**Background**

Small fabrication shops need a six-axis arc welding arm for steel frames, brackets and boxes. Their parts have inside corners, and leads that hang off an arm catch there and are torn away. The arm stands on its own pedestal and carries its torch, wire feeder and wire spool.

**Goals**

- Carry 6 kg at the tool face, with its centre of mass up to 100 mm out from that face.
- Reach 1,440 mm from the turning axis to the wrist centre, in two-shift work.
- Return to a point within ±0.1 mm when approached the same way.
- Swing at least 300° about the foot, and roll the torch at least ±200° without its cable catching on the work.
- Turn the three main axes at 170°/s or more, and the wrist axes at 350°/s or more.
- Keep all axis positions with the power off, also while the backup supply is renewed.
- Let an arm be taken off its pedestal and put back in the same place.

**Constraints**

- 300 a year. It is a middle-priced machine, and cost counts in every choice.
- At most 260 kg complete, with a full spool. The pedestal's footprint is at most 450 mm square.
- Tool face to ISO 9409-1-50-4-M6.
- Torch: 350 A at 60% duty, on an 18 mm cable. Feeder: 3.5 kg. Spool: 15 kg of wire, 270 mm across, 100 mm wide, 52 mm bore.
- The cabinet supplies 220 V three-phase drives for 3.75 kW of motors.
- Spatter and grinding dust reach every outside face.
- The maker is a small machine builder with a machining and assembly shop. It can't pay for hardened steel moulds or dies, and it has no tooth grinding.

The designer's answer:

**Reach, and what it costs at the shoulder**

I start with the lengths. The shoulder stands 155 mm ahead of the turning axis and the lower arm is 610 long. The forearm axis lies 200 above the elbow, and the wrist centre is 645 along it. Stretched out, that is 155 + 610 + √(200² + 645²) = 1,440 mm.

Every kilogram at the elbow costs 9.81 × 0.61 = 6 N m at J2, so weight matters most out there. A parallel linkage would keep the J3 motor down at the shoulder. That motor weighs 3.3 kg and costs 20 N m, and a linkage adds bars and pivots and limits how far the arm folds. I put the motor on the elbow axis and use a single lower arm on the right, with the J2 and J3 motors on the left.

With 6 kg at full stretch I estimate 452 N m at J2. The size 40 cycloidal reducer is rated at 412 N m and peaks at 1,030. Its 5 N m motor gives 5 × 121 × 0.75 = 454 N m. The next reducer would be heavier and dearer, for a pose that welding seldom holds. The brief asks for that pose in two shifts, though, so J2 must get the RV-80E, rated at 784 N m. It is 222 mm across, so turret and lower arm need larger seats, and J2's stops, which start 100 mm from its axis, must move out. The motor isn't shown to be enough: it has only 2 N m to spare on estimated masses, and the guard and holders called for below can use that up. The arm must be weighed with them, and the motor's heating in two-shift work must be tested. If 454 N m falls short, J2 needs a balancing spring, as the motors already fill the 3.75 kW. I report the shortfall below.

**Keeping leads off the work**

An outside torch cable would pass the wrist about 67 mm off its axis, and a 200° roll would wind up 234 mm of it. That slack is the loop that catches. So the cable runs through J4 and J6. At J6 an 18 mm cable has a 26 mm liner that turns with it, which leaves 4 mm all round. A UHMW-PE guide with a 25.4 mm throat and a 5 mm mouth radius takes the rubbing where the cable bends in. It changes without opening the grease.

The foot has the same problem. Power, encoder, welding and gas lines laid round the 309 mm drum would need 400 mm of slack for 150° each way. They rise through a tube of 45 mm bore in a hollow J1 reducer instead, with a loose loop below to take the twist. From turret to elbow a fabric sleeve and the welding hose go on outside J2 and J3, with a free loop at each.

**Six drives**

A 0.1 mm error at 1,440 mm is 14 arcseconds, so plain gears can't be the last stage. J1 to J4 get cycloidal reducers, and J5 and J6 get flat strain wave units. Gears and belts work only on the fast side.

- **J1:** gears of 22 and 78 teeth, then 32.54, make 115. The arm brings 350 J at 200°/s, so its inertia is 2 × 350 / 3.49² = 57 kg m². The rated 460 N m reaches full speed in about 0.44 s. J2's peak torque puts 2 × 1,030 / (8 × 0.102) = 2.5 kN on the worst M10 of the reducer's case.
- **J3:** I take estimated masses of 19 kg for the elbow, 9 for the forearm and 5 for the wrist. With the payload they ask about 150 N m; the reducer is rated at 167.
- **J4 and J5:** the payload asks 6 × 9.81 × 0.215 = 12.7 N m, and the wrist's 5 kg, about 50 mm out, another 2.5. J4 has 38 and J5 has 17.
- **J6:** a tool 50 mm off the axis asks 2.9 N m of 13.

J4's 200 W motor sits beside the barrel and drives a hollow sleeve by an 18 to 54 tooth belt. J5's motor lies (696 − 90) / 2 = 303 mm behind its axis, on a 1:1 belt.

For J6, a bevel train through the wrist would keep the motor in the forearm. It needs nested shafts and shimmed bevel gears, which this shop can't grind. A 0.65 kg motor in the wrist's thick cheek costs 8 N m at J2 and drives through two spur gears. Its leads cross J5 through a hollow trunnion.

**Castings for 300 a year**

The links are hollow and carry machined seats on several faces. Die casting needs the steel dies that the brief rules out, and welded links would need stress relief and long set-ups. I choose sand castings with cores, 1.5° of draft on most faces and 2.5 mm of stock on most machined seats. Base and turret are ductile iron, since their weight moves little. Lower arm, elbow, forearm, its covers and the wrist are A356, because iron is 2.6 times as dense.

The rest follows the shop's machines. Plates and brackets are laser-cut and bent, flanges and sleeves are turned from bar, and gears are hobbed in 16MnCr5 and case-hardened, with unground flanks. The small wrist cap is printed in PA12.

The pedestal is a 250 mm square tube between two plates, with a 400 mm foot. Its top is faced and reamed after welding. Two 10 mm dowels put the arm back: one enters a hole, the other a slot that points at the first, so their spacing needn't be exact.

**Stops, feeder and live parts**

J2 and J3 stop on polyurethane pads. J1 has an 18 mm steel pin in a sleeve. At full speed it bends and must be replaced.

The feeder sits behind the elbow, in line with J4, so the torch cable enters straight. Its 5 mm bracket carries 100 N at 145 mm. That gives 14.5 N m, or 44 MPa at the cable hole if the upright takes it all. Torch and feeder are live, so they stand on insulating bushes.

**Building and servicing it**

The turret, J1 reducer and base are joined first and bolted to the pedestal. The J1 motor and the J2 drive follow, then the lower arm, the elbow built on a bench, the forearm and the wrist. Plug blocks in turret and elbow let one motor's leads be changed without the others. The torch cable is drawn out from the torch's side, because its 16 mm rear pin is thinner than the cable. J1 to J4 and J6 have grease inlets and outlets; J5 is sealed for life. The encoder backup has two cells on a hatch whose leads let it come 90 mm out still connected, so one cell holds while the other is changed.

**Check against the brief**

- **Payload and reach:** 1,440 mm is met. Two-shift duty with 6 kg at full stretch is missed: 452 N m against 412 rated. For lasting work the limit is about 155 + 1,285 × 412 / 452 = 1,326 mm.
- **Centre of mass 100 mm out:** to be tested. J5 carries 15.2 of 17 N m by estimate, but bending the torch cable comes on top and must be measured.
- **Repeatability ±0.1 mm:** to be tested. The J1 gears have 0.24 mm of tooth play, which is 0.24 / 78 / 32.54 × 1,440 = 0.14 mm at full reach if a point is approached from both sides.
- **Swing and roll:** the angles are met, at 340° and ±220°. A roll that can't catch the torch cable is missed: the cable runs inside the wrist, but between J4 and the fork it hangs about 50 mm below the forearm's flanks, where the work can catch it. A smooth guard must run under the sag, clear of the wrist's whole swing; how far the sag grows as J5 swings has to be worked out first. The cable's life in twist is to be tested.
- **Speed:** met by gearing, with 190°/s at the slowest main axis and 400°/s at the slowest wrist axis. J6 reaches 600°/s only at its motor's top speed of 6,000 rpm.
- **Positions with power off, and return to the pedestal:** provided for by the two cells and the dowels; both to be tested.
- **Mass:** to be weighed. By estimate it is 225 kg with 4.5 kg of wire, so about 236 with 15, and 240 with J2's RV-80E, which is 4 kg heavier.
- **Footprint:** met, 400 mm square.
- **Tool face:** met. Holes, pilot bore and the 63 mm rim follow the standard. The flange is 68 mm across, like the reducer's output, and a tool that centres on the rim wouldn't fit that. So the rim is turned to 63 mm from the face back to the screws' seats, which is 7 mm. This leaves only 0.75 mm outside the counterbores of the reducer's screws; whether the thin walls take knocks is to be tested.
- **Supply, torch, feeder and spool:** supply is met, as the motors add up to 3.75 kW. The feeder is met: its bracket's 44 MPa, even doubled at the hole's edge, stay far below S235's 235. So is the spool: its 52 mm bore takes a 51.2 mm spindle, and 15 kg at 69 mm put 31 MPa on the 6 mm bracket between its upper screws. The torch is sold for 350 A and its 18 mm cable fits, but the supplier must confirm the 60% duty, and the cable's heating inside J4 and J6 must be tested.
- **Spatter and dust:** to be tested. The covers are metal except the wrist cap, but the sleeve, the hose, the wire's conduit and the leads behind the elbow lie open to spatter. So the sleeve is flame-resistant aramid, and the other lines wear jackets of it that stop at the clamps; the jackets aren't drawn. The J1 and J2 motors' leads, the torch cable's rubber conduit, and the shock sensor's lead and the small hose beside the torch lie open too and still need them, and the wire spool needs a hood against dust. The forearm's covers are set on the same liquid gasket as the turret's lid. Dust would still get behind them by the lead hole under the J5 motor, so a slit rubber plug closes it, and the same gasket fills the 0.5 mm left round each lead.
- **Cost:** not costed; drives and castings must be priced at 300 a year before release. No piece made here needs a steel mould or ground teeth.

More weak spots remain. The free loops of sleeve and hose at shoulder and elbow, and that of the wire's conduit on the left, stand clear of the arm and can still catch on the work. Sprung holders must draw them in, with a travel worked out over J2's and J3's full swing, and must bend the conduit no tighter than its loop's 160 mm radius, so that the wire still slides. J4 to J6 have no hard stops, so only the controller keeps them from overtwisting their leads. J4 and J5 need fixed stops, and J6, which turns 440°, a trailing one. The J6 liner clears the fast input shaft by only about 0.5 mm, so it must run true. The strain wave units' sizes must also be held against the supplier's drawings before the patterns of forearm and wrist are made.

Open points, not yet in the model that follows:

- J2's reducer and stops, the stops of J4 to J6, the spool's hood, the missing jackets, and the guard and holders for the leads, hold up its release.

design.py (build123d, millimetres) builds the pieces and their assembly, and ends with product, the parts list, where each made piece names the folder of its shop programs. Its other words: bodies: what moves as one, the first standing still; joins: how the copies of a body hold; joints: a tree, each at 0 in the pose drawn; couples: gears, screws, belts and cables; cables: drawn only; order: each copy with the way it comes from, and how far; show: about six seconds of the product at work; stands: false if it is held, hung or bolted down; mounted: what a wall, door or bench holds; yearly: how many are made in a year; spec: the ratings, loads, sizes and flows of such a product; drives: what moves each axis; tools: tool points with their payload. Part 1 of 6:

FILE: design.py
"""Six-axis arc welding arm, 1440 mm reach, 6 kg, with torch, feeder and spool, on its pedestal."""

import functools
import math
from bisect import bisect
from collections import namedtuple
from itertools import accumulate

from build123d import *


# ---------------------------------------------------------------- axes and pose
STAND = 200  # height of the pedestal
SHOULDER_OUT, SHOULDER_UP = 155, 440
LOWER_ARM, ELBOW_UP, FOREARM, WRIST = 610, 200, 645, 100
LEAN, RAISE, TORCH_TILT = 41, 17, 2  # lower arm back from upright, forearm above level, torch ahead of plumb
SHOULDER = (SHOULDER_OUT, SHOULDER_UP)

BASE = Pos(0, 0, STAND)
LOWER = BASE * Pos(SHOULDER_OUT, 0, SHOULDER_UP) * Rot(0, -LEAN, 0)
ELBOW = LOWER * Pos(0, 0, LOWER_ARM) * Rot(0, LEAN - RAISE, 0)
FORE = ELBOW * Pos(0, 0, ELBOW_UP)
HAND = FORE * Pos(FOREARM, 0, 0) * Rot(0, RAISE - TORCH_TILT, 0)

# ---------------------------------------------------------------- shop sizes
STOCK = 2.5  # machining allowance on castings
DRAFT = 1.5
PRINT = 25  # length of core prints
LEAD_IN, EDGE_BREAK = 0.6, 0.3  # cut edges that a hand meets are broken by the chamfer mill, or tumbled
N7, M5 = 0.03, 0.02  # how much smaller than its bearing a seat is, and how much larger a journal; the housings are warmed to take them
PITCH = {3: 0.5, 4: 0.7, 5: 0.8, 6: 1, 8: 1.25, 10: 1.5, 12: 1.75, 14: 2, 16: 2}
TAP_DRILL = {3: 2.5, 4: 3.3, 5: 4.2, 6: 5, 8: 6.8, 10: 8.5, 12: 10.2, 16: 14}
CLEAR = {3: 3.4, 4: 4.5, 5: 5.5, 6: 6.6, 8: 9, 10: 11, 14: 15.5, 16: 18}
HEAD = {3: (5.5, 2.5), 4: (7, 3), 5: (8.5, 4), 6: (10, 5), 8: (13, 6), 10: (16, 8), 14: (21, 12), 16: (24, 14)}  # ISO 4762: head, key
DRILL_POINT, PORT_THREAD, NOTCH = 140, 10, 2  # NOTCH: width and depth of the index that a zero scale is read against
CORD, GLAND_DEPTH, GLAND_WIDTH = 1.5, 1.2, 2.1  # O-rings at spigots

# ---------------------------------------------------------------- bought drives, all inside
Motor = namedtuple("Motor", "frame pcd screw spigot spigot_l flange length cap cap_l shaft shaft_l key")
MOTOR_130 = Motor(130, 145, 8, 110, 5, 14, 165, 92, 42, 22, 57, 6)
MOTOR_80 = Motor(80, 90, 6, 70, 3, 9, 122, 62, 30, 19, 35, 6)
MOTOR_60 = Motor(60, 70, 5, 50, 3, 7, 95, 50, 24, 11, 30, 4)
MOTOR_40 = Motor(40, 46, 4, 30, 2.5, 5, 76, 36, 20, 8, 25, 3)
# A motor whose shaft stands in a greased case has a lip seal in its spigot: shaft, outside, width
MOTOR_SEALS = {**dict.fromkeys(("J1", "J2"), (MOTOR_130.shaft, 30, 4)), "J3": (MOTOR_80.shaft, 27, 3), "J6": (MOTOR_40.shaft, 12, 3)}


def circle_of(n, pcd, start=0, centre=(0, 0)):
    return [polar(pcd / 2, start + 360 * k / n, centre) for k in range(n)]


def polar(r, angle, centre=(0, 0)):
    return centre[0] + r * math.cos(math.radians(angle)), centre[1] + r * math.sin(math.radians(angle))


def moved(points, centre=(0, 0), angle=0):
    return [polar(math.hypot(u, v), math.degrees(math.atan2(v, u)) + angle, centre) for u, v in points]


def grid(du, dv, centre=(0, 0)):
    return [(centre[0] + a * du / 2, centre[1] + b * dv / 2) for a, b in ((1, 1), (-1, 1), (-1, -1), (1, -1))]


def two_rows(middle, outer, pitch, angle):
    """Two groups of three screws, as the carriers of the solid cycloidal reducers have them."""
    return moved([(s * u, s * v) for s in (1, -1) for u, v in ((outer, pitch), (middle, 0), (outer, -pitch))], angle=angle)


# A reducer seats on z = 0 with its spigot below; flange, nose and the output face (at z = out) lie above.
Reducer = namedtuple("Reducer", "od flange holes screw spigot spigot_l nose nose_z carrier out out_holes out_screw bore")
RV_50C = Reducer(222, 24, circle_of(8, 204, 22.5), 10, 182, 10, 182, 48, 164, 58, circle_of(9, 130), 10, 54)
RV_40E = Reducer(190, 24, circle_of(16, 175, 11.25), 8, 160, 14, 158, 34, 135, 62, two_rows(40, 38, 28, 20), 14, 0)
RV_20E = Reducer(145, 20, circle_of(16, 133, 11.25), 6, 120, 9, 120, 28, 105, 56, two_rows(30, 27, 19, 0), 10, 0)
RV_10C = Reducer(147, 16, circle_of(8, 134, 22.5), 6, 120, 24, 120, 25, 100, 34, circle_of(6, 64, 30), 8, 35)
WAVE_20 = Reducer(90, 6, circle_of(12, 83, 15), 3, 74, 10, 70, 7, 58, -15, circle_of(6, 36), 5, 0)  # its output lies below the seat
WAVE_25 = Reducer(110, 6, circle_of(12, 102, 15), 4, 92, 11, 88, 7, 68, 10, circle_of(4, 52, 22.5), 5, 29)

# ---------------------------------------------------------------- sketches and plain bodies
WAYS = {"+X": (1, 0, 0), "-X": (-1, 0, 0), "+Y": (0, 1, 0), "-Y": (0, -1, 0), "+Z": (0, 0, 1), "-Z": (0, 0, -1)}


def spot(way, level, u=0, v=0):
    """The point at that level of the axis; u and v are the other two coordinates in the order x, y, z."""
    return Vector({"X": (level, u, v), "Y": (u, level, v), "Z": (u, v, level)}[way[-1]])


def on(way, level, u=0, v=0):
    """A place on a face that looks that way."""
    return Location(Plane(spot(way, level, u, v), spot(way, 0, 1, 0), WAYS[way]))


def outline(corners, axis="Z", level=0):
    """A face from its corners (u, v) or (u, v, radius)."""
    points, arcs, edges = [spot(axis, level, *c[:2]) for c in corners], [], []
    for k, c in enumerate(corners):
        p, r = points[k], c[2] if len(c) > 2 else 0
        a, b = (points[k - 1] - p).normalized(), (points[(k + 1) % len(points)] - p).normalized()
        half = math.radians(a.get_angle(b)) / 2
        run = r / math.tan(half)
        arcs.append((p + a * run, p + (a + b).normalized() * (r / math.sin(half) - r) if r else None, p + b * run))
    for before, (start, middle, end) in zip(arcs[-1:] + arcs, arcs):
        if (start - before[2]).length > 1e-6:
            edges.append(Edge.make_line(before[2], start))
        if middle is not None:
            edges.append(Edge.make_three_point_arc(start, middle, end))
    return Face(Wire(edges))


def inset(corners, by):
    """The same outline, drawn anticlockwise, moved inward."""
    out = []
    for k, c in enumerate(corners):
        p, before, after = Vector(*c[:2]), Vector(*corners[k - 1][:2]), Vector(*corners[(k + 1) % len(corners)][:2])
        a, b = (p - before).normalized(), (after - p).normalized()
        p += Vector(-a.Y - b.Y, a.X + b.X) * (by / (1 + a.dot(b)))
        out.append((p.X, p.Y, max(c[2] - math.copysign(1, a.cross(b).Z) * by, 1) if len(c) > 2 and c[2] else 0))
    return out


def oblong(u0, u1, v0, v1, r=0):
    return [(u0, v0, r), (u1, v0, r), (u1, v1, r), (u0, v1, r)]


def prism(corners, axis, start, end, draft=0, edge=0):
    """The outline drawn from one level to another, narrowing by the draft, with its far edge rounded."""
    plane = Plane(on("+-"[end < start] + axis[-1], start))
    flip = plane.y_dir.dot(spot(axis, 0, 0, 1))
    flat = [(c[0], flip * c[1], *c[2:]) for c in corners]
    clockwise = sum(a[0] * b[1] - a[1] * b[0] for a, b in zip(flat, flat[1:] + flat[:1])) < 0
    face, along = outline(flat[::-1] if clockwise else flat), Vector(0, 0, abs(end - start))
    solid = Solid.extrude_taper(face, along, draft) if draft else Solid.extrude(face, along)
    return (solid.fillet(edge, solid.faces().sort_by(Axis.Z)[-1].edges()) if edge else solid).moved(plane.location)


def turned(profile, way="+Z", level=0, u=0, v=0):
    """A body of revolution from its half section (radius, height) or (radius, height, corner radius)."""
    return Solid.revolve(outline(profile, "Y"), 360, Axis.Z).moved(on(way, level, u, v))


def rod(d, axis, start, end, u=0, v=0, draft=0):
    """A cylinder, or a boss that narrows by the draft, from one level to another."""
    r, length = d / 2, abs(end - start)
    return turned([(0, 0), (r, 0), (r - length * math.tan(math.radians(draft)), length), (0, length)], "+-"[end < start] + axis[-1], start, u, v)


def lofted(outlines, axis):
    """A smooth solid through outlines, given as (level, corners)."""
    return Solid.make_loft([outline(corners, axis, level).outer_wire() for level, corners in outlines])


def turned_about(corners, centre, angle):
    return [(*p, *c[2:]) for p, c in zip(moved([c[:2] for c in corners], centre, angle), corners)]


# ---------------------------------------------------------------- machined features
# Each is cut from the side that "way" names. level: the finished face; rise: how far metal stands above it before the cut.
Seat = namedtuple("Seat", "way level d depth at rise cored fit", defaults=((0, 0), 0, 0, False))  # a round face or bore; fit: H7, with a lead-in
Flat = namedtuple("Flat", "way level corners rise")  # an open face or a pocket with round corners
Holes = namedtuple("Holes", "way level at d depth kind sink rise", defaults=("through", 0, 0))  # kind: through, blind, reamed, reamed blind, tapped, tapped through, port (drilled through, tapped at its mouth), blind port
Channel = namedtuple("Channel", "way level ends width depth")  # a straight groove with round ends
Groove = namedtuple("Groove", "way level d width depth")  # a ring groove about the axis; d: its middle


def tapped(way, level, at, m, depth, **more):
    return Holes(way, level, at, m, depth, "tapped", **more)


def notch(way, level, radii, angle, centre=(0, 0)):
    return Channel(way, level, [polar(r, angle, centre) for r in radii], NOTCH, NOTCH)


def drill_size(holes):
    if holes.kind.startswith("reamed"):
        return round(holes.d - (0.5 if holes.d > 13 else 0.2), 1)
    return holes.d if holes.kind in ("through", "blind") else TAP_DRILL[holes.d]


def drilled_depth(holes):
    return holes.depth + (2.5 * PITCH[holes.d] if holes.kind == "tapped" else 2 * (holes.kind == "reamed blind"))


def gland(way, level, spigot, at=(0, 0)):
    """The step at the mouth of a bore that holds the O-ring round a spigot."""
    return Seat(way, level, spigot + 2 * GLAND_WIDTH, GLAND_DEPTH, at, cored=spigot)


def thread_depth(cut):
    return max(PORT_THREAD, 1.25 * cut.d) if cut.kind.endswith("port") else cut.depth


def cutters(cut):
    sign = 1 if cut.way[0] == "+" else -1
    if isinstance(cut, Channel):
        (a, b), r = cut.ends, cut.width / 2
        corners = turned_about(oblong(-r, math.dist(a, b) + r, -r, r, r), a, math.degrees(math.atan2(b[1] - a[1], b[0] - a[0])))
        return [prism(corners, cut.way, cut.level - sign * cut.depth, cut.level + sign * 0.5)]
    if isinstance(cut, Groove):
        return [turned(oblong((cut.d - cut.width) / 2, (cut.d + cut.width) / 2, -cut.depth, 0.5), cut.way, cut.level)]
    top = cut.rise + 0.5
    if isinstance(cut, Flat):
        return [prism(cut.corners, cut.way, cut.level, cut.level + sign * top)]
    if isinstance(cut, Seat):
        r = cut.d / 2
        mouth = [(r, -LEAD_IN), (r + LEAD_IN, 0), (r, 0)] if cut.fit else []
        return [turned([(0, -cut.depth), (r, -cut.depth), *mouth, (r, top), (0, top)], cut.way, cut.level, *cut.at)]
    r, depth, stepped = cut.d / 2, drilled_depth(cut), cut.kind in ("tapped", "reamed blind", "port", "blind port")
    core, finished = drill_size(cut) / 2 if stepped else r, thread_depth(cut)
    end = [(0, -depth - core / math.tan(math.radians(DRILL_POINT / 2))), (core, -depth)] if stepped or cut.kind == "blind" else [(0, -depth - 0.5), (r, -depth - 0.5)]
    thread = [(core, -finished), (r, -finished)] if stepped else []
    head = [(r, 0), (cut.sink / 2, 0), (cut.sink / 2, top)] if cut.sink else [(r, top)]
    return [turned([*end, *thread, *head, (0, top)], cut.way, cut.level, *at) for at in cut.at]


def machine(cuts):
    """Takes the features away from the part that is being built."""
    for cut in cuts.values():
        add(cutters(cut), mode=Mode.SUBTRACT)


# ---------------------------------------------------------------- lofts through rows
def section(x, y0, y1, z0, z1, n, mid, slope, side):
    """The outline across X at x: y0 to y1 wide at height mid, z0 to z1 high. n: 2 an ellipse, 3 full, 6 nearly square; (above, below) if they differ. Both halves lean in from mid by slope, the draft."""
    y, half, edges = (y0 + y1) / 2, (y1 - y0) / 2, []
    for high, power in zip((z1 - mid, z0 - mid), n if isinstance(n, tuple) else (n, n)):
        if abs(high) < 1e-6:
            edges.append(Edge.make_line((x, y1, mid), (x, y0, mid)))
            continue
        lean = min(slope * abs(high), 0.6 * half)
        turns = [k * math.pi / 400 for k in range(401)]
        rise = [abs(math.sin(t)) ** (2 / power) if 0 < k < 400 else 0 for k, t in enumerate(turns)]
        fine = [Vector(x, y + (half - lean * r) * math.copysign(abs(math.cos(t)) ** (2 / power), math.cos(t)), mid + high * r) for t, r in zip(turns, rise)]
        run = [0, *accumulate((b - a).length for a, b in zip(fine, fine[1:]))]
        spots = [(bisect(run, s := run[-1] * k / 12) - 1, s) for k in range(1, 12)]
        points = [fine[0], *(fine[i] + (fine[i + 1] - fine[i]) * ((s - run[i]) / (run[i + 1] - run[i])) for i, s in spots), fine[-1]]
        ways = [Vector(0, -lean, way * high).normalized() * (run[-1] / 12) for way in (1, -1)]
        edges.append(Edge.make_spline(points, ways, parameters=list(range(13)), scale=False))
    return Wire([edges[side < 0], Edge.make_line((x, y0, mid), (x, y1, mid))] if side else edges)


def rounded(s, depth, how):
    """Rows that close the end s over depth: a "dome", a barrel about "y" or "z" (which narrows at its tip, for draft), or "flat" with an edge of that radius."""
    x, y0, y1, z0, z1, n, mid = s
    y, out = (y0 + y1) / 2, []
    for f in (0.12, 0.2, 0.3, 0.4, 0.5, 0.6, 0.7, 0.8, 0.87, 0.93, 0.97, 0.99, 1):
        fy, fz = {"dome": (f, f), "y": (1, f), "z": (f, 1 - (1 - f) ** 4 * 1.3), "flat": (1, 1)}[how]
        edge = abs(depth) * (1 - f) * (how == "flat")
        out.append((x + depth * (1 - math.sqrt(1 - f * f)), y + (y0 - y) * fy + edge, y + (y1 - y) * fy - edge, mid + (z0 - mid) * fz + edge, mid + (z1 - mid) * fz - edge, n, mid))
    return out


def even(rows):
    """Rows at even steps, on curves that pass through the given ones and never overshoot them: a loft through uneven sections bulges."""
    flat = [(*r[:5], *(r[5] if isinstance(r[5], tuple) else (r[5], r[5])), r[6]) for r in rows]
    steps = [math.hypot(b[0] - a[0], max(abs(v - u) for u, v in zip(a[1:5], b[1:5]))) for a, b in zip(flat, flat[1:])]
    rates = [[(v - u) / h for u, v in zip(a, b)] for a, b, h in zip(flat, flat[1:], steps)]
    slopes = [rates[0], *([2 * p * q / (p + q) if p * q > 0 else 0 for p, q in zip(a, b)] for a, b in zip(rates, rates[1:])), rates[-1]]
    out, count = [], min(max(round(sum(steps) / 15), 20), 40)
    for i in range(count):
        s, k = i * sum(steps) / (count - 1), 0
        while k < len(steps) - 1 and s > steps[k]:
            s, k = s - steps[k], k + 1
        t, h = s / steps[k], steps[k]
        r = [(1 + 2 * t) * (1 - t) ** 2 * a + t * (1 - t) ** 2 * h * p + t * t * (3 - 2 * t) * b + t * t * (t - 1) * h * q for a, b, p, q in zip(flat[k], flat[k + 1], slopes[k], slopes[k + 1])]
        out.append((*r[:5], (r[5], r[6]), r[7]))
    return out


def laid(rows, wall, start, end, past):
    rows = [(*r[:5], r[5] if len(r) > 5 else 2.5, r[6] if len(r) > 6 else (r[3] + r[4]) / 2) for r in rows]
    if wall:
        slope = lambda k, i: (rows[min(k + 1, len(rows) - 1)][i] - rows[max(k - 1, 0)][i]) / (rows[min(k + 1, len(rows) - 1)][0] - rows[max(k - 1, 0)][0])
        rows = [(r[0], *(r[i] + wall * math.hypot(1, slope(k, i)) * (1 if i % 2 else -1) for i in range(1, 5)), *r[5:]) for k, r in enumerate(rows)]
    for way, how in ((1, start), (-1, end)):
        first, rest = (rows[0], rows[1:]) if way > 0 else (rows[-1], rows[-2::-1])
        first = (first[0] + way * (wall if how else -past * bool(wall)), *first[1:])
        rows = ((rounded(first, way * max(how[0] - wall, 1), how[1]) if how else [first]) + rest)[::way]
    return even(rows)


def body(rows, wall=0.0, start=None, end=None, side=0, past=1.0, draft=1.5, at=Plane.XY):
    """A smooth solid along X through rows (x, y0, y1, z0, z1, n, mid); n and mid may be left off; mid = z0 (a flat bottom) is for solid bodies with square or dome ends only.
    start, end: (depth, "dome", "y", "z" or "flat") closes that end inside the first or last x, round or with an edge radius, and the next row lies further in than depth; None cuts it square and leaves it open.
    With wall: the room inside, which runs past an open end. side: 1 or -1 gives only what lies above or below mid; a room then reaches 1 past it, so that a half shell is the one less the other. at: where X, Y and Z lie."""
    rows = [(*r[:6], r[6] - side * bool(wall)) for r in laid(rows, wall, start, end, past)]
    near = [(rows[max(k - 1, 0)], rows[min(k + 1, len(rows) - 1)]) for k in range(len(rows))]
    steep = [min(math.hypot(1, max(abs(b[1] - a[1]), abs(b[2] - a[2])) / (b[0] - a[0])), 4) for a, b in near]
    return Solid.make_loft([at * section(*r, math.tan(math.radians(draft)) * s, side) for r, s in zip(rows, steep)])


# ---------------------------------------------------------------- base
FOOT, FOOT_T, FOOT_HOLES = 325, 22, grid(260, 260)
DRUM, DRUM_TOP, IRON_WALL = 309, 146, 10
BOX_BACK, BOX_FRONT, BOX_HALF, BOX_BOTTOM, BOX_TOP, NECK_HALF = -277, -218, 145, 8, 136, 104
BOX_FLARE, BOX_WALL = 32, 11  # of the box's neck
J1_SEAT = 124  # the J1 reducer's flange under the turret
J1_FACE = J1_SEAT - RV_50C.out
DECK_BOTTOM = J1_FACE - 16
J1_TUBE, J1_TUBE_TOP = 50, 200
J1_STOP_R, J1_STOP_SEAT, J1_RIB_HALF = 127, 138, 10.5
STOP_PIN, STOP_PIN_IN, STOP_PIN_OUT, STOP_SLEEVE = 18, 26, 16, 24
FOOT_DOWEL, FOOT_DOWELS, FOOT_DOWEL_OUT = (10, 30), [(100, -148), (-100, 148)], 11
# The first dowel places the base; the second only clocks it, in a slot that points at the first
DOWEL_HOLE, DOWEL_HOLE_DEPTH, DOWEL_SLOT_TRAVEL = FOOT_DOWEL[0] + 0.03, FOOT_DOWEL_OUT + 2, 2
DOWEL_SLOT_WAY = math.degrees(math.atan2(FOOT_DOWELS[0][1] - FOOT_DOWELS[1][1], FOOT_DOWELS[0][0] - FOOT_DOWELS[1][0]))
BOTTOM_PLATE, BOTTOM_SEAT, BOTTOM_SCREWS = 280, 7, circle_of(4, 266, 45)
THROAT = oblong(BOX_WALL - NECK_HALF, NECK_HALF - BOX_WALL, BOX_BOTTOM + 9, DECK_BOTTOM, 8)  # from the connector box to the room under the deck
J1_POINTER, J1_POINTER_Z = (4, 20), DRUM_TOP - 5
EARTH_SCREWS = [(-152, -148), (-153, -134)]
BOX_END, EARTH_LEAD_SCREW, EARTH_BOSS = -166, (-14, 90), 16  # inside the connector box
CONNECTOR_SCREWS = [*[(y, z) for y in (-138, -27, 138) for z in (BOX_BOTTOM + 8, BOX_TOP - 8)], *[(y, (BOX_BOTTOM + BOX_TOP) / 2) for y in (-138, 138)]]
# J1 is greased from the drum's left side, through a gallery in a rib of the deck and a groove under the carrier's crankshafts
J1_CRANKS, J1_GREASE_DEPTH, J1_GALLERY_Z, J1_GALLERY_MOUTH = 94, 3, J1_FACE - 9, DRUM / 2 - 6
J1_INLET = polar(J1_CRANKS / 2, 100)
J1_GALLERY_RIB = oblong(J1_INLET[0] - 10, J1_INLET[0] + 10, 81, DRUM / 2 - 4)
BASE_CUTS = {
    "drains": Holes("+Z", J1_FACE - 4, circle_of(4, 220, 45), 8, 11),
    "foot": Flat("-Z", 0, oblong(-175, 175, -175, 175), 6),
    "carrier screws": Holes("-Z", DECK_BOTTOM, RV_50C.out_holes, CLEAR[10], 19, sink=18, rise=STOCK),
    "tube face": Seat("-Z", DECK_BOTTOM, 60, 0, rise=STOCK, cored=40),
    "bottom seat": Seat("-Z", 0, BOTTOM_PLATE + 2, BOTTOM_SEAT, cored=248),
    "bottom screws": Holes("-Z", BOTTOM_SEAT, BOTTOM_SCREWS, 4, 10, "tapped through"),
    "dowel hole": Holes("-Z", 0, FOOT_DOWELS[:1], DOWEL_HOLE, DOWEL_HOLE_DEPTH, "reamed blind"),
    "dowel slot": Channel("-Z", 0, circle_of(2, DOWEL_SLOT_TRAVEL, DOWEL_SLOT_WAY, FOOT_DOWELS[1]), DOWEL_HOLE, DOWEL_HOLE_DEPTH),
    "pointer": Holes("+X", DRUM / 2 - 2, [(0, J1_POINTER_Z)], J1_POINTER[0], IRON_WALL + 1, "reamed"),
    "rim": Seat("+Z", DRUM_TOP, DRUM + 10, 0, rise=STOCK, cored=230),
    "carrier pilot": Seat("+Z", J1_FACE + 6, RV_50C.carrier + 0.04, 6, cored=40, fit=True),
    "tube seat": Seat("+Z", J1_FACE, J1_TUBE, 19, cored=40, fit=True),
    "grease groove": Groove("+Z", J1_FACE, J1_CRANKS, 10, J1_GREASE_DEPTH),
    "grease way": Holes("+Z", J1_FACE - J1_GREASE_DEPTH, [J1_INLET], 8, J1_FACE - J1_GREASE_DEPTH - J1_GALLERY_Z + 4, "blind"),
    "grease inlet": Holes("+Y", J1_GALLERY_MOUTH, [(J1_INLET[0], J1_GALLERY_Z)], 12, round(J1_GALLERY_MOUTH - J1_INLET[1]) - 2, "blind port", 16, 6),
    "foot holes": Holes("+Z", FOOT_T, FOOT_HOLES, CLEAR[16], FOOT_T, sink=32, rise=1),
    "earth screw": tapped("+Z", FOOT_T + 1, EARTH_SCREWS, 5, 11),
    "earth lead screw": tapped("-X", BOX_END, [EARTH_LEAD_SCREW], 5, 11),
    "box face": Flat("-X", BOX_BACK, oblong(-160, 160, -10, 150), STOCK + 3),
    "plate screws": tapped("-X", BOX_BACK, CONNECTOR_SCREWS, 5, 10),
}


@functools.cache
def base_form():
    back = BOX_BACK - STOCK - 2.3
    side = [(back, -BOX_HALF - 2, 4), (BOX_FRONT, -BOX_HALF - 2, 7), (BOX_FRONT, -NECK_HALF, BOX_FLARE), (-113.5, -NECK_HALF, 28), (-104.5, -112.3)]
    drum = turned([(0, BOX_BOTTOM), (DRUM / 2, BOX_BOTTOM), (DRUM / 2 - 2.5, DRUM_TOP + STOCK), (0, DRUM_TOP + STOCK)])
    box = prism([*side, *[(c[0], -c[1], *c[2:]) for c in side[::-1]]], "Z", BOX_BOTTOM, BOX_TOP, 1)
    with BuildPart() as form:
        add([drum, box])
        foot = oblong(-FOOT / 2, FOOT / 2, -FOOT / 2, FOOT / 2, 12)
        add([prism(foot, "Z", BOX_BOTTOM, FOOT_T + 1, DRAFT, 3), prism(foot, "Z", BOX_BOTTOM, -STOCK, DRAFT)])
        add(turned([(140, FOOT_T), (DRUM / 2 + 4.5, FOOT_T), (DRUM / 2 + 4.5, FOOT_T + 1.2), (DRUM / 2 - 0.1, FOOT_T + 1.6, 4), (DRUM / 2 - 1, FOOT_T + 14), (140, FOOT_T + 14)]))
        # the foot is relieved in the middle of its left and right edges
        add([prism(oblong(-50, 50, s * 165 - 55, s * 165 + 55, 8), "Z", -STOCK - 1, 3, 30) for s in (1, -1)], mode=Mode.SUBTRACT)
        # the well round the J1 reducer, with the rib that stops J1 at the back
        inner = DRUM / 2 - IRON_WALL
        well = turned([(0, J1_FACE + STOCK), (78, J1_FACE + STOCK), (79, J1_FACE + 6), (92, J1_FACE + 6, 2), (96, J1_FACE - 4, 4), (inner - 5, J1_FACE - 4, 6), (inner - 2, DRUM_TOP + 5), (0, DRUM_TOP + 5)])
        add(well.cut(prism(oblong(-160, -116, -J1_RIB_HALF, J1_RIB_HALF, 5), "Z", J1_FACE - 5, J1_STOP_SEAT - 7, DRAFT, 2), prism(J1_GALLERY_RIB, "Z", J1_FACE - 5, J1_FACE + 1, 10)), mode=Mode.SUBTRACT)
    return form.part


@functools.cache
def base_core():
    """The room under the deck and the connector box. It follows the drum and the neck's flares, so that the walls stay even"""
    half, front, deck, floor, roof = NECK_HALF - BOX_WALL, BOX_FRONT - BOX_WALL, J1_FACE - 4, BOX_BOTTOM + 9, BOX_TOP - 9
    with BuildPart() as core:
        with BuildSketch(Plane.XY.offset(deck)) as plan:
            add(outline(oblong(BOX_END - 20, -100, -half, half)))
            Circle(DRUM / 2 - 2, mode=Mode.SUBTRACT)
            fillet(plan.vertices().group_by(Axis.X)[-1], 5)
        extrude(amount=roof - deck)
        fillet(core.edges().filter_by(Plane.XY), 4)
        add(rod(EARTH_BOSS, "X", IRON_WALL - DRUM / 2, BOX_END, *EARTH_LEAD_SCREW, 3), mode=Mode.SUBTRACT)
        flare = [(front - 10, 9 - BOX_HALF), (front, 9 - BOX_HALF), (front, -half, BOX_FLARE + BOX_WALL - 1), (BOX_END - 10, -half)]
        add(prism([*flare, *[(c[0], -c[1], *c[2:]) for c in flare[::-1]]], "Z", floor, roof))
        add(turned([(0, -STOCK - PRINT), (124, -STOCK - PRINT), (126, -STOCK), (126, 16, 4), (143, 16, 6), (143, DECK_BOTTOM + 1, 8), (90, DECK_BOTTOM + 1, 5), (82, DECK_BOTTOM - STOCK, 5), (22, DECK_BOTTOM - STOCK), (21, J1_FACE + STOCK + 15), (0, J1_FACE + STOCK + 15)]))
        add(prism(inset(J1_GALLERY_RIB, -3), "Z", DECK_BOTTOM + 2, DECK_BOTTOM - STOCK, 20), mode=Mode.SUBTRACT)
        add(prism(THROAT, "X", -170, -90))
        add(prism(oblong(-half, half, floor, roof, 8), "X", -240, BOX_END, edge=6))
        add(prism(oblong(-BOX_HALF + 9, BOX_HALF - 9, floor, roof, 6), "X", BOX_BACK + 16, front, edge=5))
        add(prism(oblong(-BOX_HALF + 14, BOX_HALF - 14, BOX_BOTTOM + 15, BOX_TOP - 15, 8), "X", BOX_BACK - PRINT - 5, BOX_BACK + 20))
    return core.part


def make_base():
    with BuildPart() as base:
        add(base_form())
        add(base_core(), mode=Mode.SUBTRACT)
        machine(BASE_CUTS)
    return base.part


# ---------------------------------------------------------------- turret
SKIRT, SKIRT_Z = 163, 150
DOME = [(SKIRT, SKIRT_Z + 18), (158, 215), (143, 265), (120, 303), (75, 338), (0, 352)]
ALONG_Z = Plane((0, 0, 0), (0, 0, 1), (0, 1, 0))  # rows (z, x0, x1, y0, y1), parted across y
SHOULDER_ROWS = [(156, 40, 160, -34, 58, 7, 0), (215, 40, 175, -35, 74, 7, 0), (280, 44, 203, -36, 76, 7, 0), (350, 50, 238, -37, 66, 7, 0), (400, 54, 252, -37, 40, 7, 0), (436, 55, 255, -37, 20, 7, 0), (540, 55, 255, -37, 16, 7, 0)]
SHOULDER_BLEND, BLEND_ZONE = 14, [(120, 180), (270, 180), (270, 370), (68, 370), (68, 300)]  # where the shoulder's right side blends into the dome
J2_SEAT, J2_MOTOR_SEAT = -42, -4
J1_MODULE, J1_GEAR_Z, J1_PINION_Z = 2, 78, 22
J1_MOTOR_WAY = 106
J1_MOTOR = polar(J1_MODULE * (J1_GEAR_Z + J1_PINION_Z) / 2, J1_MOTOR_WAY)
J1_CASE_HOLES = moved(RV_50C.holes, angle=J1_MOTOR_WAY)
J1_MOTOR_SEAT, J1_GEAR_FACE, J1_BEARING_Z, TURRET_DECK = 206, 150, 168, 196
J1_MOTOR_PAD = oblong(J1_MOTOR[0] - 60, J1_MOTOR[0] + 60, J1_MOTOR[1] - 60, J1_MOTOR[1] + 60, 11)
BEARING_6817, J1_SEAL = (85, 110, 13), (J1_TUBE, 72, 8)
J1_SEAL_Z = J1_BEARING_Z + BEARING_6817[2] + 3
JUNCTION = [(-176, 158, 26), (62, 158, 24), (70, 200, 26), (22, 248, 60), (-32, 286, 30), (-176, 286, 12)]
JUNCTION_SIDE, JUNCTION_TOP, SPOOL_PAD, TURRET_FLOOR = -177, 280, 166, 162
HOSE, SLEEVE_D, CLAMP_SPAN, CLAMP_T = 20, 36, 42, 1.5
TURRET_CLAMPS = [(-62, 287), (-162, 243)]
TURRET_CLAMP_SCREWS = [(x, z + s * CLAMP_SPAN / 2) for x, z in TURRET_CLAMPS for s in (1, -1)]  # the first takes a nut behind the side plate
SIDE_SCREWS = [(-140, 172), (-56, 172), (28, 172), (42, 209), (14, 238)]
CURB_SIDE, BAY_SIDE = -44, -30  # the lid reaches over the J1 tube, and lies on a curb there
LID_SCREWS = [*[(-162, y) for y in (-158, -76, 6, 155)], *[(-84, y) for y in (-158, -100, -42)], (-112, 155), (-20, (CURB_SIDE + BAY_SIDE) / 2)]
SPOOL_BRACKET_SCREWS = [(x, z) for x in (-158, -116) for z in (184, 256)]
# The arm is lifted in the pose as drawn, by both eyes and a steadying strap round the elbow's barrel; its centre of mass lies between the three.
EYE_BOLTS, EYE_SEAT = [(-55, -122), (66, 143)], 283
EYE_LUG, EYE_LUG_Y = oblong(44, 84, 248, EYE_SEAT + 5, 6), (124, 162)
J2_LUGS, J2_LUG_HALF, J2_LUG_R, J2_LUG_TOP = (-73, 187), 15, (103, 136), -72  # angles from +x about J2
J2_LUG_RAMP, J2_LUG_FOOT = 24, -31  # each lug is backed by a ramp
J2_BUTTRESS, J2_BUTTRESS_SIDES = [(16, 441, 5), (16, 381, 8), (72, 381), (72, 448)], (-36, 16)  # it carries the rear lug
J2_OUTLET, J2_OUTLET_FACE = (-18, SHOULDER_UP + 30), 55  # on a flat boss
J2_LUG_WALL = oblong(126, 220, 280, 380, 12)  # the shoulder's wall is solid behind the front lug
ZERO_MARK_Z, ZERO_MARK_WAYS = SKIRT_Z + 2, (-6, 6)
ZERO_MARK_HOLE = tapped("+X", SKIRT, [(0, ZERO_MARK_Z + 7)], 3, 6.5)  # turned to each of those ways
J2_BAY = [(56, 176, 10), (134, 176, 14), (158, 226, 100), (186, 280, 100), (210, 330, 10), (155, 330, 80), (62, 370, 8)]
HARNESS_EXIT, HOSE_INLET, HOSE_WALL, HOSE_HOLE = (-10, -138), (-2, 248), -176, 25
TURRET_TIE, TIE_SPAN, TIE_R = (-74, 204), 22, SLEEVE_D / 2 + 1.4
TURRET_CUTS = {
    "reducer face": Seat("-Z", J1_SEAT, 240, 0, rise=8, cored=160),
    "reducer pilot": Seat("-Z", J1_SEAT, RV_50C.spigot + 0.04, RV_50C.spigot_l + 3, cored=160),
    "reducer gland": gland("-Z", J1_SEAT, RV_50C.spigot),
    "bearing seat": Seat("-Z", J1_BEARING_Z + 1, BEARING_6817[1] - N7, BEARING_6817[2] - 1, cored=56, fit=True),
    "bearing relief": Seat("-Z", J1_SEAL_Z - 3, 102, 3, cored=56),
    "seal seat": Seat("-Z", J1_SEAL_Z, J1_SEAL[1], J1_SEAL[2], cored=56, fit=True),
    "case screws": tapped("-Z", J1_SEAT, J1_CASE_HOLES, 10, 19),
    "stop pin": Holes("-Z", J1_STOP_SEAT, [(J1_STOP_R, 0)], STOP_PIN, STOP_PIN_IN + 1, "reamed blind", STOP_SLEEVE + 2, J1_STOP_SEAT - J1_SEAT),
    "J1 motor face": Flat("+Z", J1_MOTOR_SEAT, inset(J1_MOTOR_PAD, -0.5), STOCK),
    "J1 motor pilot": Seat("+Z", J1_MOTOR_SEAT, MOTOR_130.spigot + 0.04, MOTOR_130.spigot_l + 1, J1_MOTOR, cored=54),
    "J1 motor gland": gland("+Z", J1_MOTOR_SEAT, MOTOR_130.spigot, J1_MOTOR),
    "J1 motor screws": tapped("+Z", J1_MOTOR_SEAT, circle_of(4, MOTOR_130.pcd, 45, J1_MOTOR), 8, 14),
    "lid face": Flat("+Z", JUNCTION_TOP, oblong(-196, -74, -190, 182, 10.5), 7),
    "curb face": Flat("+Z", JUNCTION_TOP, oblong(-96, 2, CURB_SIDE - 2, -14, 10.5), 7),
    "lid screws": tapped("+Z", JUNCTION_TOP, LID_SCREWS, 5, 7.5),
    "eye bolts": tapped("+Z", EYE_SEAT, EYE_BOLTS, 12, 23, sink=32, rise=3),
    "J2 face": Seat("-Y", J2_SEAT, 198, 0, SHOULDER, STOCK, 140),
    "J2 pilot": Seat("-Y", J2_SEAT, RV_40E.spigot + 0.04, RV_40E.spigot_l + 1, SHOULDER, cored=96),
    "J2 gland": gland("-Y", J2_SEAT, RV_40E.spigot, SHOULDER),
    "J2 case screws": tapped("-Y", J2_SEAT, moved(RV_40E.holes, SHOULDER), 8, 18),
    "side face": Flat("-Y", JUNCTION_SIDE, oblong(-190, 80, 150, 296), STOCK),
    "side screws": tapped("-Y", JUNCTION_SIDE, SIDE_SCREWS + TURRET_CLAMP_SCREWS[1:], 5, 11),
    "J2 motor face": Seat("+Y", J2_MOTOR_SEAT, 175, 0, SHOULDER, STOCK, 96),
    "J2 motor pilot": Seat("+Y", J2_MOTOR_SEAT, MOTOR_130.spigot + 0.04, 24, SHOULDER, cored=96),
    "J2 motor gland": gland("+Y", J2_MOTOR_SEAT, MOTOR_130.spigot, SHOULDER),
    "J2 motor screws": tapped("+Y", J2_MOTOR_SEAT, circle_of(4, MOTOR_130.pcd, 45, SHOULDER), 8, 14),
    "spool pad": Flat("+Y", SPOOL_PAD, oblong(-190, 80, 150, 296), 6),
    "spool bracket screws": tapped("+Y", SPOOL_PAD, SPOOL_BRACKET_SCREWS, 8, 16),
    "hose inlet": Holes("-X", HOSE_WALL, [HOSE_INLET], HOSE_HOLE, 14, rise=1),
    "J1 grease outlet": Holes("+Y", SPOOL_PAD, [(J1_MOTOR[0], 190)], 8, 46, "port"),  # from the top of the pinion's chamber
    "J2 grease outlet": Holes("-X", J2_OUTLET_FACE + 1, [J2_OUTLET], 8, 59, "port", rise=1),
    "drains": Holes("-Z", SKIRT_Z, [(-10, -132), (-145, -100)], 8, 24),
}


def keel(z):
    """What lies above a face that drafts away from z on both sides of the parting."""
    return prism([(-200, z + 3.6), (0, z), (200, z + 3.6), (200, 600), (-200, 600)], "X", -300, 300)


def j2_lug(angle, back):
    """Its face has the mould's draft; back: the side of its ramp."""
    ends = []
    for y, ramp in ((J2_LUG_FOOT, J2_LUG_RAMP), (J2_LUG_TOP, 0)):
        corners = oblong(*J2_LUG_R, *sorted((-back * J2_LUG_HALF, back * (J2_LUG_HALF + ramp))), 6)
        ends.append((y, turned_about(inset(corners, -y * math.tan(math.radians(DRAFT))), SHOULDER, angle)))
    return lofted(ends, "Y")


@functools.cache
def turret_form():
    with BuildPart() as form:
        with BuildSketch(Plane.XZ):
            with BuildLine():
                Polyline(DOME[-1], (0, SKIRT_Z - 4), (SKIRT, SKIRT_Z - 4), DOME[0])
                Spline(DOME, tangents=((0, 1), (-1, 0)))
            make_face()
        revolve(axis=Axis.Z)
        junction = [prism(JUNCTION, "Y", 0, side, 1) for side in (JUNCTION_SIDE - STOCK, SPOOL_PAD + STOCK)]
        add(junction[0])
        fillet(form.edges(Select.NEW), 6)
        front = [(-200, 100), (200, 100), (200, 400), (62, 400), (14, 236, 30), (-200, 236)]  # behind the shoulder the dome is open
        add(prism(oblong(-190, 100, 220, 390), "Y", -185, 185).cut(prism(front, "Y", 0, -190, 1), prism(front, "Y", 0, 190, 1), junction[0]), mode=Mode.SUBTRACT)
        add(keel(SKIRT_Z - 2), mode=Mode.INTERSECT)
        add([junction[1], turned([(0, J1_SEAT - 6), (115, J1_SEAT - 6), (116.5, SKIRT_Z + 3), (0, SKIRT_Z + 3)]) & keel(J1_SEAT - STOCK - 2.2)])
        add([rod(70, "Z", 130, SKIRT_Z + 4, *J1_MOTOR) & keel(134), prism([(106, -30), (134, -22, 12), (140, 0, 50), (134, 22, 12), (106, 30)], "Z", 130, SKIRT_Z + 4) & keel(J1_STOP_SEAT - 2)])  # under the pinion and the stop
        add(body(SHOULDER_ROWS, end=(100, "z"), draft=2.5, at=ALONG_Z))
        crease, zone = form.edges(Select.NEW).filter_by(lambda edge: edge.center().Y < 0).sort_by(SortBy.LENGTH)[-1], prism(BLEND_ZONE, "Y", -2, -170, DRAFT)
        corner = form.part.solid() & zone
        add(zone, mode=Mode.SUBTRACT)
        add(corner.fillet(SHOULDER_BLEND, corner.edges().sort_by_distance(crease @ 0.5)[:1]))
        add(rod(195, "Y", 0, J2_SEAT - STOCK, *SHOULDER, DRAFT))
        add([prism(J2_BUTTRESS, "Y", 0, y, DRAFT, 2) for y in J2_BUTTRESS_SIDES])
        add([prism(oblong(J2_OUTLET_FACE, 80, J2_OUTLET[1] - 9, J2_OUTLET[1] + 9, 3), "Y", 0, y, DRAFT, 2) for y in (J2_OUTLET[0] - 10, 6)])
        add([j2_lug(angle, back) for angle, back in zip(J2_LUGS, (-1, 1))])
        curb = [(-50, 232, 3), (38, 232, 3), (38, JUNCTION_TOP - 0.5, 3), (-6, JUNCTION_TOP - 0.5, 3), (-10, JUNCTION_TOP + 3, 3), (-50, JUNCTION_TOP + 3, 3)]
        add([prism(curb, "Y", BAY_SIDE + 8, CURB_SIDE, DRAFT), prism(EYE_LUG, "Y", 30, EYE_LUG_Y[1], 1, 3)])
    return form.part


@functools.cache
def turret_cores():
    """The gear case, the junction box with the bay of the J1 motor, and the bay of the J2 motor."""
    with BuildPart() as gears:
        add(turned([(0, J1_SEAT - PRINT - 5), (86, J1_SEAT - PRINT - 5), (88, J1_SEAT), (88, 185, 6), (67, 185, 4), (65, J1_BEARING_Z + 1, 2), (52, J1_BEARING_Z + 1), (51, J1_SEAL_Z - 5), (28, J1_SEAL_Z - 5), (28, J1_MOTOR_SEAT + 9), (0, J1_MOTOR_SEAT + 9)]))
        add(turned([(0, 143), (28, 143, 3), (28, J1_MOTOR_SEAT + STOCK), (0, J1_MOTOR_SEAT + STOCK)], "+Z", 0, *J1_MOTOR))
    case = turned([(0, 150), (98, 150), (98, TURRET_DECK, 10), (0, TURRET_DECK)])
    with BuildPart() as box:
        add(turned([(0, TURRET_FLOOR), (153, TURRET_FLOOR, 6), (149, 214, 150), (133, 263, 130), (112, 296, 100), (70, 328, 120), (0, 341)]))
        add(prism([(-200, 100), (200, 100), (200, 400), (72, 400), (22, 226, 30), (-200, 226)], "Y", -170, 170), mode=Mode.INTERSECT)
        add([prism(oblong(-200, 200, 22, 200), "Z", 150, 400), prism(oblong(36, 200, -36, 200), "Z", 150, 400), prism(oblong(-200, -90, -200, 200), "Z", 150, 400)], mode=Mode.SUBTRACT)
        add(prism([(-164, 172, 16), (46, 172, 12), (52, 196, 14), (12, 237, 40), (-34, 267, 20), (-164, 267, 8)], "Y", -163, 10).cut(rod(34, "Z", 249, 300, *EYE_BOLTS[0])))
        add(case, mode=Mode.SUBTRACT)
        add(prism([(-152, 182, 14), (26, 182, 8), (30, 204, 10), (-20, 257, 16), (-152, 257, 10)], "Y", JUNCTION_SIDE - PRINT, -150))
        add(prism(oblong(-153, -93, -149, -3, 10), "Z", 250, JUNCTION_TOP + PRINT + 8))
        add(prism(oblong(HARNESS_EXIT[0] - 25, HARNESS_EXIT[0] + 25, HARNESS_EXIT[1] - 23, HARNESS_EXIT[1] + 23, 20), "Z", 215, 320))
        add(prism(oblong(J1_MOTOR[0] - 70, J1_MOTOR[0] + 70, BAY_SIDE, SPOOL_PAD + PRINT, 10), "Z", J1_MOTOR_SEAT - 1.5, 375).cut(prism(J1_MOTOR_PAD, "Z", TURRET_DECK, J1_MOTOR_SEAT + STOCK)))
        add(prism(oblong(-164, J1_MOTOR[0] - 80, 0, SPOOL_PAD - 22, 8), "Z", 172, 274, edge=6))
        add(prism(oblong(-16, 16, 214, 258, 8), "X", 28, 66))
    with BuildPart() as bay:
        add(turned([(0, J2_SEAT - PRINT), (76, J2_SEAT - PRINT), (77, J2_SEAT + 12), (50, J2_SEAT + 12), (50, J2_MOTOR_SEAT + STOCK), (88, J2_MOTOR_SEAT + STOCK, 1), (90, 170), (0, 170)], "+Y", 0, *SHOULDER))
        add(prism(J2_BAY, "Y", 170, -23, 0, 6).cut(case, prism(J2_LUG_WALL, "Y", J2_LUG_FOOT, J2_MOTOR_SEAT + STOCK), prism(inset(EYE_LUG, -1), "Y", 175, EYE_LUG_Y[0], 0, 4)))
    return gears.part, box.part, bay.part


def make_turret():
    with BuildPart() as turret:
        add(turret_form())
        add(turret_cores(), mode=Mode.SUBTRACT)
        machine(TURRET_CUTS)
        add([cutters(ZERO_MARK_HOLE)[0].rotate(Axis.Z, angle) for angle in ZERO_MARK_WAYS], mode=Mode.SUBTRACT)
    return turret.part


# ---------------------------------------------------------------- lower arm
ARM_PARTING, ARM_INNER, ARM_WALL = -128, -78, 8

J2_FACE, J3_SEAT = J2_SEAT - RV_40E.out, -48
J3_FACE, HUB_FLOOR = J3_SEAT - RV_20E.out, -132
ARM_ROWS = [(z, x0, x1, y0, ARM_INNER - 2, (7, n), ARM_PARTING) for z, x0, x1, y0, n in (
    (-91, -91, 91, -141, 5), (45, -99, 78, -144, 4), (135, -118, 42, -153, 2.6), (230, -130, 8, -158, 2), (320, -126, -2, -159, 2),
    (405, -118, 1, -158, 2), (490, -103, 22, -153, 2.4), (560, -82, 56, -144, 3.6), (LOWER_ARM + 68, -68, 68, -140, 5))]
J2_SCOOP = [(-79, -79, 79), (79, -79, 79), (79, 36, 100), (4, 156, 150), (-44, 200, 45), (-112, 190, 34), (-79, 20, 200)]
J3_SCOOP = [(-58, LOWER_ARM + 58, 58), (-58, 590, 100), (-94, 490, 24), (-46, 474, 34), (58, 574, 70), (58, LOWER_ARM + 58, 58)]
ARM_CLAMPS, CLAMP_SEAT = [(-66, 226), (-66, 436)], -160
CLAMP_PADS, CLAMP_PAD_ROOT, CLAMP_PAD_DRAFT = [oblong(x - 31, x + 31, z - 9, z + 9, 7) for x, z in ARM_CLAMPS], -146, 8
J2_HUB, J3_HUB, HUB_ROOT = 177, 131, ARM_PARTING + 8
J2_HUB_PAD, J3_HUB_PAD, HUB_PAD_DRAFT, SCOOP_STEP = 158, 116, 5, 20  # each hub's floor stands on a pad, round which the scoop runs deep from so far off the axis
# The dogs of J2 and J3 are cast on; their flanks lie along the lugs or posts when their pads meet them. The root of J2's runs down to the mould's parting
# flanks: angles from +x about the axis; half: half the width of what it meets; radii; level of its top; pad: length, width, thickness
Dog = namedtuple("Dog", "flanks half radii top pad")
J3_POST, DOG_FOOT = 20, 6
J2_DOG = Dog((51, 112), J2_LUG_HALF - 2, (100, 140), -47, (32, 22, 20))
J3_DOG = Dog((-137.5, -87.5), J3_POST / 2, (78, 102), -53, (22, 16, 10))
# In each scoop a web ties the dog to the hub: outline, level
J2_WEB, J3_WEB = ([(-56, 40, 3), (85, 40, 3), (85, 149, 3), (-40, 149, 16)], -110), ([(-76, 516, 12), (0, 484, 12), (24, 570, 3), (-50, 590, 3)], -100)


def dog_outline(dog, level=ARM_INNER, centre=(0, 0)):
    """It narrows by the draft toward its top."""
    corners = [(*moved([(r, s * (dog.half + dog.pad[2]))], centre, angle)[0], 3) for angle, s in zip(dog.flanks, (1, -1)) for r in dog.radii[::s]]
    return inset(corners, (level - ARM_INNER) * math.tan(math.radians(DRAFT)))


def dog_body(dog, root, centre=(0, 0)):
    """It flares to a foot on the arm's inner face."""
    face = ARM_INNER - 1.5
    return [prism(inset(dog_outline(dog, root, centre), -DOG_FOOT), "Y", root, face, DRAFT), prism(inset(dog_outline(dog, face, centre), -DOG_FOOT), "Y", face, face + DOG_FOOT - 0.5, 45),
            prism(dog_outline(dog, face, centre), "Y", face, dog.top, DRAFT, 1.5)]


J2_SCALE_WAY, J3_SCALE_WAY = 65, 170  # from +x of the turret and of the elbow
HUB_RIM, GREASE_WAY = -141, (12, 3)  # the grease way's width and depth
J2_PLUG, J3_PLUG = (15, -52), (4, LOWER_ARM + 38)
HARNESS_TIES = [(-71, 152), (-61, 497)]
ARM_CUTS = {
    "harness ties": Holes("+Y", ARM_INNER - 1, [(x + s * TIE_SPAN / 2, z) for x, z in HARNESS_TIES for s in (-1, 1)], CLEAR[6], 12),
    "J2 hub face": Seat("+Y", ARM_INNER, 186, 0, rise=STOCK, cored=110),
    "J3 hub face": Seat("+Y", ARM_INNER, 140, 0, (0, LOWER_ARM), STOCK, 80),
    "J2 pilot": Seat("+Y", ARM_INNER, RV_40E.carrier + 0.04, ARM_INNER - J2_FACE, fit=True),
    "J3 pilot": Seat("+Y", ARM_INNER, RV_20E.carrier + 0.04, ARM_INNER - J3_FACE, (0, LOWER_ARM), fit=True),
    "J2 grease way": Channel("+Y", J2_FACE, [(0, 0), J2_PLUG], *GREASE_WAY),
    "J3 grease way": Channel("+Y", J3_FACE, [(0, LOWER_ARM), J3_PLUG], *GREASE_WAY),
    "J2 index": notch("+Y", ARM_INNER, (78, 91), J2_SCALE_WAY - LEAN),
    "J3 index": notch("+Y", ARM_INNER, (58, 69), J3_SCALE_WAY - LEAN + RAISE, (0, LOWER_ARM)),
    "J2 hub floor": Seat("-Y", HUB_FLOOR, 153, 0, rise=STOCK),
    "J3 hub floor": Seat("-Y", HUB_FLOOR, 111, 0, (0, LOWER_ARM), STOCK),
    "J2 carrier screws": Holes("-Y", HUB_FLOOR, RV_40E.out_holes, CLEAR[14], J2_FACE - HUB_FLOOR),
    "J3 carrier screws": Holes("-Y", HUB_FLOOR, moved(RV_20E.out_holes, (0, LOWER_ARM)), CLEAR[10], J3_FACE - HUB_FLOOR),
    "grease plugs": Holes("-Y", HUB_FLOOR, [J2_PLUG, J3_PLUG], 8, J2_FACE - HUB_FLOOR, "tapped through"),
    **{f"clamp pad {k + 1}": Flat("-Y", CLAMP_SEAT, oblong(x - 34, x + 34, z - 12, z + 12), 1.5) for k, (x, z) in enumerate(ARM_CLAMPS)},
    "clamp screws": tapped("-Y", CLAMP_SEAT, [(x + s * CLAMP_SPAN / 2, z) for x, z in ARM_CLAMPS for s in (1, -1)], 5, 12),
}


@functools.cache
def lower_arm_form():
    with BuildPart() as form:
        add(body(ARM_ROWS, start=(91, "z"), end=(68, "z"), at=ALONG_Z))
        for z, d, pilot in ((0, J2_HUB, RV_40E.carrier), (LOWER_ARM, J3_HUB, RV_20E.carrier)):
            add(rod(d, "Y", HUB_ROOT, ARM_INNER + STOCK, 0, z, DRAFT))
            add(turned([(0, 0), (d / 2, 0), (d / 2 - 0.5, ARM_PARTING - HUB_RIM, 4), (0, ARM_PARTING - HUB_RIM)], "-Y", ARM_PARTING, 0, z))
            add(rod(pilot - 2 * STOCK, "Y", ARM_INNER + STOCK, J2_FACE + STOCK, 0, z, 3), mode=Mode.SUBTRACT)
        add(dog_body(J2_DOG, ARM_PARTING) + dog_body(J3_DOG, J3_WEB[1], (0, LOWER_ARM)))
        add([prism(pad, "Y", CLAMP_PAD_ROOT, CLAMP_SEAT - 1.5, CLAMP_PAD_DRAFT) for pad in CLAMP_PADS])
    return form.part


@functools.cache
def lower_arm_core():
    """The two scoops and the cable way between them."""
    with BuildPart() as core:
        add(body([(60, *ARM_ROWS[1][1:]), *ARM_ROWS[2:7], (545, -88, 44, *ARM_ROWS[7][3:])], ARM_WALL, at=ALONG_Z) & Solid.make_box(400, 200, 370, Plane((-200, -200, 150))))
        add([rod(16, "Y", -170, -141, *at) for at in ARM_CUTS["clamp screws"].at], mode=Mode.SUBTRACT)
        for scoop, z, pad, ends, (web, level) in ((J2_SCOOP, 0, J2_HUB_PAD, (SCOOP_STEP, 210), J2_WEB), (J3_SCOOP, LOWER_ARM, J3_HUB_PAD, (460, LOWER_ARM - SCOOP_STEP), J3_WEB)):
            add(prism(scoop, "Y", ARM_PARTING - 50, HUB_FLOOR - STOCK, 0, 2))
            deep = prism(inset(scoop, 1), "Y", HUB_FLOOR - 10, ARM_INNER - ARM_WALL - 4, DRAFT, 6) & Solid.make_box(400, 200, ends[1] - ends[0], Plane((-200, -200, ends[0])))
            add(deep.cut(rod(pad, "Y", ARM_INNER, HUB_FLOOR - 11, 0, z, HUB_PAD_DRAFT), prism(web, "Y", ARM_INNER, level, 3, 1)))
    return core.part


def make_lower_arm():
    with BuildPart() as arm:
        add(lower_arm_form())
        add(lower_arm_core(), mode=Mode.SUBTRACT)
        machine(ARM_CUTS)
    return arm.part


# ---------------------------------------------------------------- elbow housing
ELBOW_BACK, ELBOW_FRONT, J3_MOTOR_SEAT = 70, 255, -16
J4_AXIS, J4_SEAT = (0, ELBOW_UP), 228
J4_FACE = J4_SEAT + RV_10C.out
RISER = [(-80, -80, 80), (80 * math.tan(math.radians(22.5)), -80, 80), (247, 167 - 80 * math.tan(math.radians(22.5)), 10), (247, 190, 10), (104, 190, 10), (104, 84, 36), (20, 80, 200), (-80, 80, 80)]
CABLE_BOX_SIDE, BOX_SEAM, SPOUT_INSIDE, SPOUT, SPOUT_WAY = -141, -110, -90, (82, 104), -33
ELBOW_PLUG_AT, ELBOW_PLUG_FACE, ELBOW_BLOCK_SCREWS = (-98, 207), 184, circle_of(2, 40, 90)
BOX_CAP_SCREWS, BOX_CAP_SEAT, BOX_CAP_WALL = [(152, 129), (150, 257), (105, 235)], 16, 5
BOX_ROOM = [(56, 130, 4), (113, 93, 4), (137, 128, 16), (ELBOW_PLUG_FACE, 128, 18), (ELBOW_PLUG_FACE, 258, 8), (111, 258, 24), (89, 178, 150)]
J4_SCALE_WAY = -35  # from +y
SPOUT_TIE = polar(8, SPOUT_WAY + 90, SPOUT)
# The feeder's two leads and its gas hose leave by the box's rear wall, inboard of the lower arm's sweep
BOX_OUTLET, BOX_OUTLET_HOLE, BOX_OUTLET_BUNDLE, BOX_REAR, BOX_REAR_WALL = (-77, 158), 20, 13, 82, 12


def cable_box(flare=0):
    """The outline of the cable box and its spout; toward the barrel it flares forward."""
    return [(44, 128, 17), (117, 80, 17), (143, 119, 12), (195 + flare, 119, 28 + flare), (195 + flare, 267, 28 + flare), (104, 267, 34), (80, 180, 150)]


J4_TEETH, J4_BELT_TEETH, J4_BELT_PITCH, J4_BELT_X = (54, 18), 82, 5, 111
BEARING_6813, J4_BEARING_X, J4_PLATE_SEAT = (65, 85, 10), 122, 125
J4_CASE_SEAL, J4_CASE_SEAL_X, J4_CASE_X = (60, 80, 8), 141, 146  # between the gear case and the bearing; where its seat and the wall end
# The wrist's leads come in by a slanted duct, behind a shield that stands on three posts and shuts off pulleys and belt
SHIELD_X, SHIELD_T, SHIELD_POST, SHIELD_POSTS = 96, 2, 25, [polar(50, a) for a in (205, 90, 270)]
LEAD_DUCT, LEAD_DUCT_AT = oblong(-6, 6, 176, 206, 5), Pos(94, -61) * Rot(0, 0, 45)


def pulley_distance(teeth, belt_teeth, pitch):
    r1, r2 = (z * pitch / (2 * math.pi) for z in teeth)
    distance = belt_teeth * pitch / 3
    for _ in range(20):
        a = math.asin((r1 - r2) / distance)
        distance = (belt_teeth * pitch - r1 * (math.pi + 2 * a) - r2 * (math.pi - 2 * a)) / (2 * math.cos(a))
    return distance


J4_MOTOR_WAY = 3
J4_MOTOR = polar(pulley_distance(J4_TEETH, J4_BELT_TEETH, J4_BELT_PITCH), J4_MOTOR_WAY, J4_AXIS)
J4_PLATE_PITCH = (46, 80)
J4_PLATE_SCREWS = grid(*J4_PLATE_PITCH, J4_MOTOR)
BELT_CASE = [(0, 129), (163, J4_MOTOR[1] - 61, 24), (163, J4_MOTOR[1] + 61, 24), (0, 271)]
FEEDER_BRACKET_SCREWS = [polar(64.5, a, J4_AXIS) for a in (85, 125, 165, 215)]
ELBOW_COVER_SCREWS = [(44, 140), (104, 145), (157, 178), (157, 234), (90, 263.5)]
ELBOW_PLUG_SCREWS = moved(ELBOW_BLOCK_SCREWS, ELBOW_PLUG_AT)
J3_POCKET = [(108, 10, 6), (212, 115, 3), (116, 118, 6), (108, 72, 30), (44, 70, 3), (82, 30, 60)]
J3_STOPS, J3_POST_SEAT, J3_POST_IN, J3_POST_OUT, J3_POST_BOSS = [polar(88, a) for a in (-4, 76)], J3_SEAT - 2, 36, 22, 32
J3_EAR = [(-16, 68), (9, 103, 16), (33, 103, 16), (64, 68)]  # it ties the upper post's boss to the riser
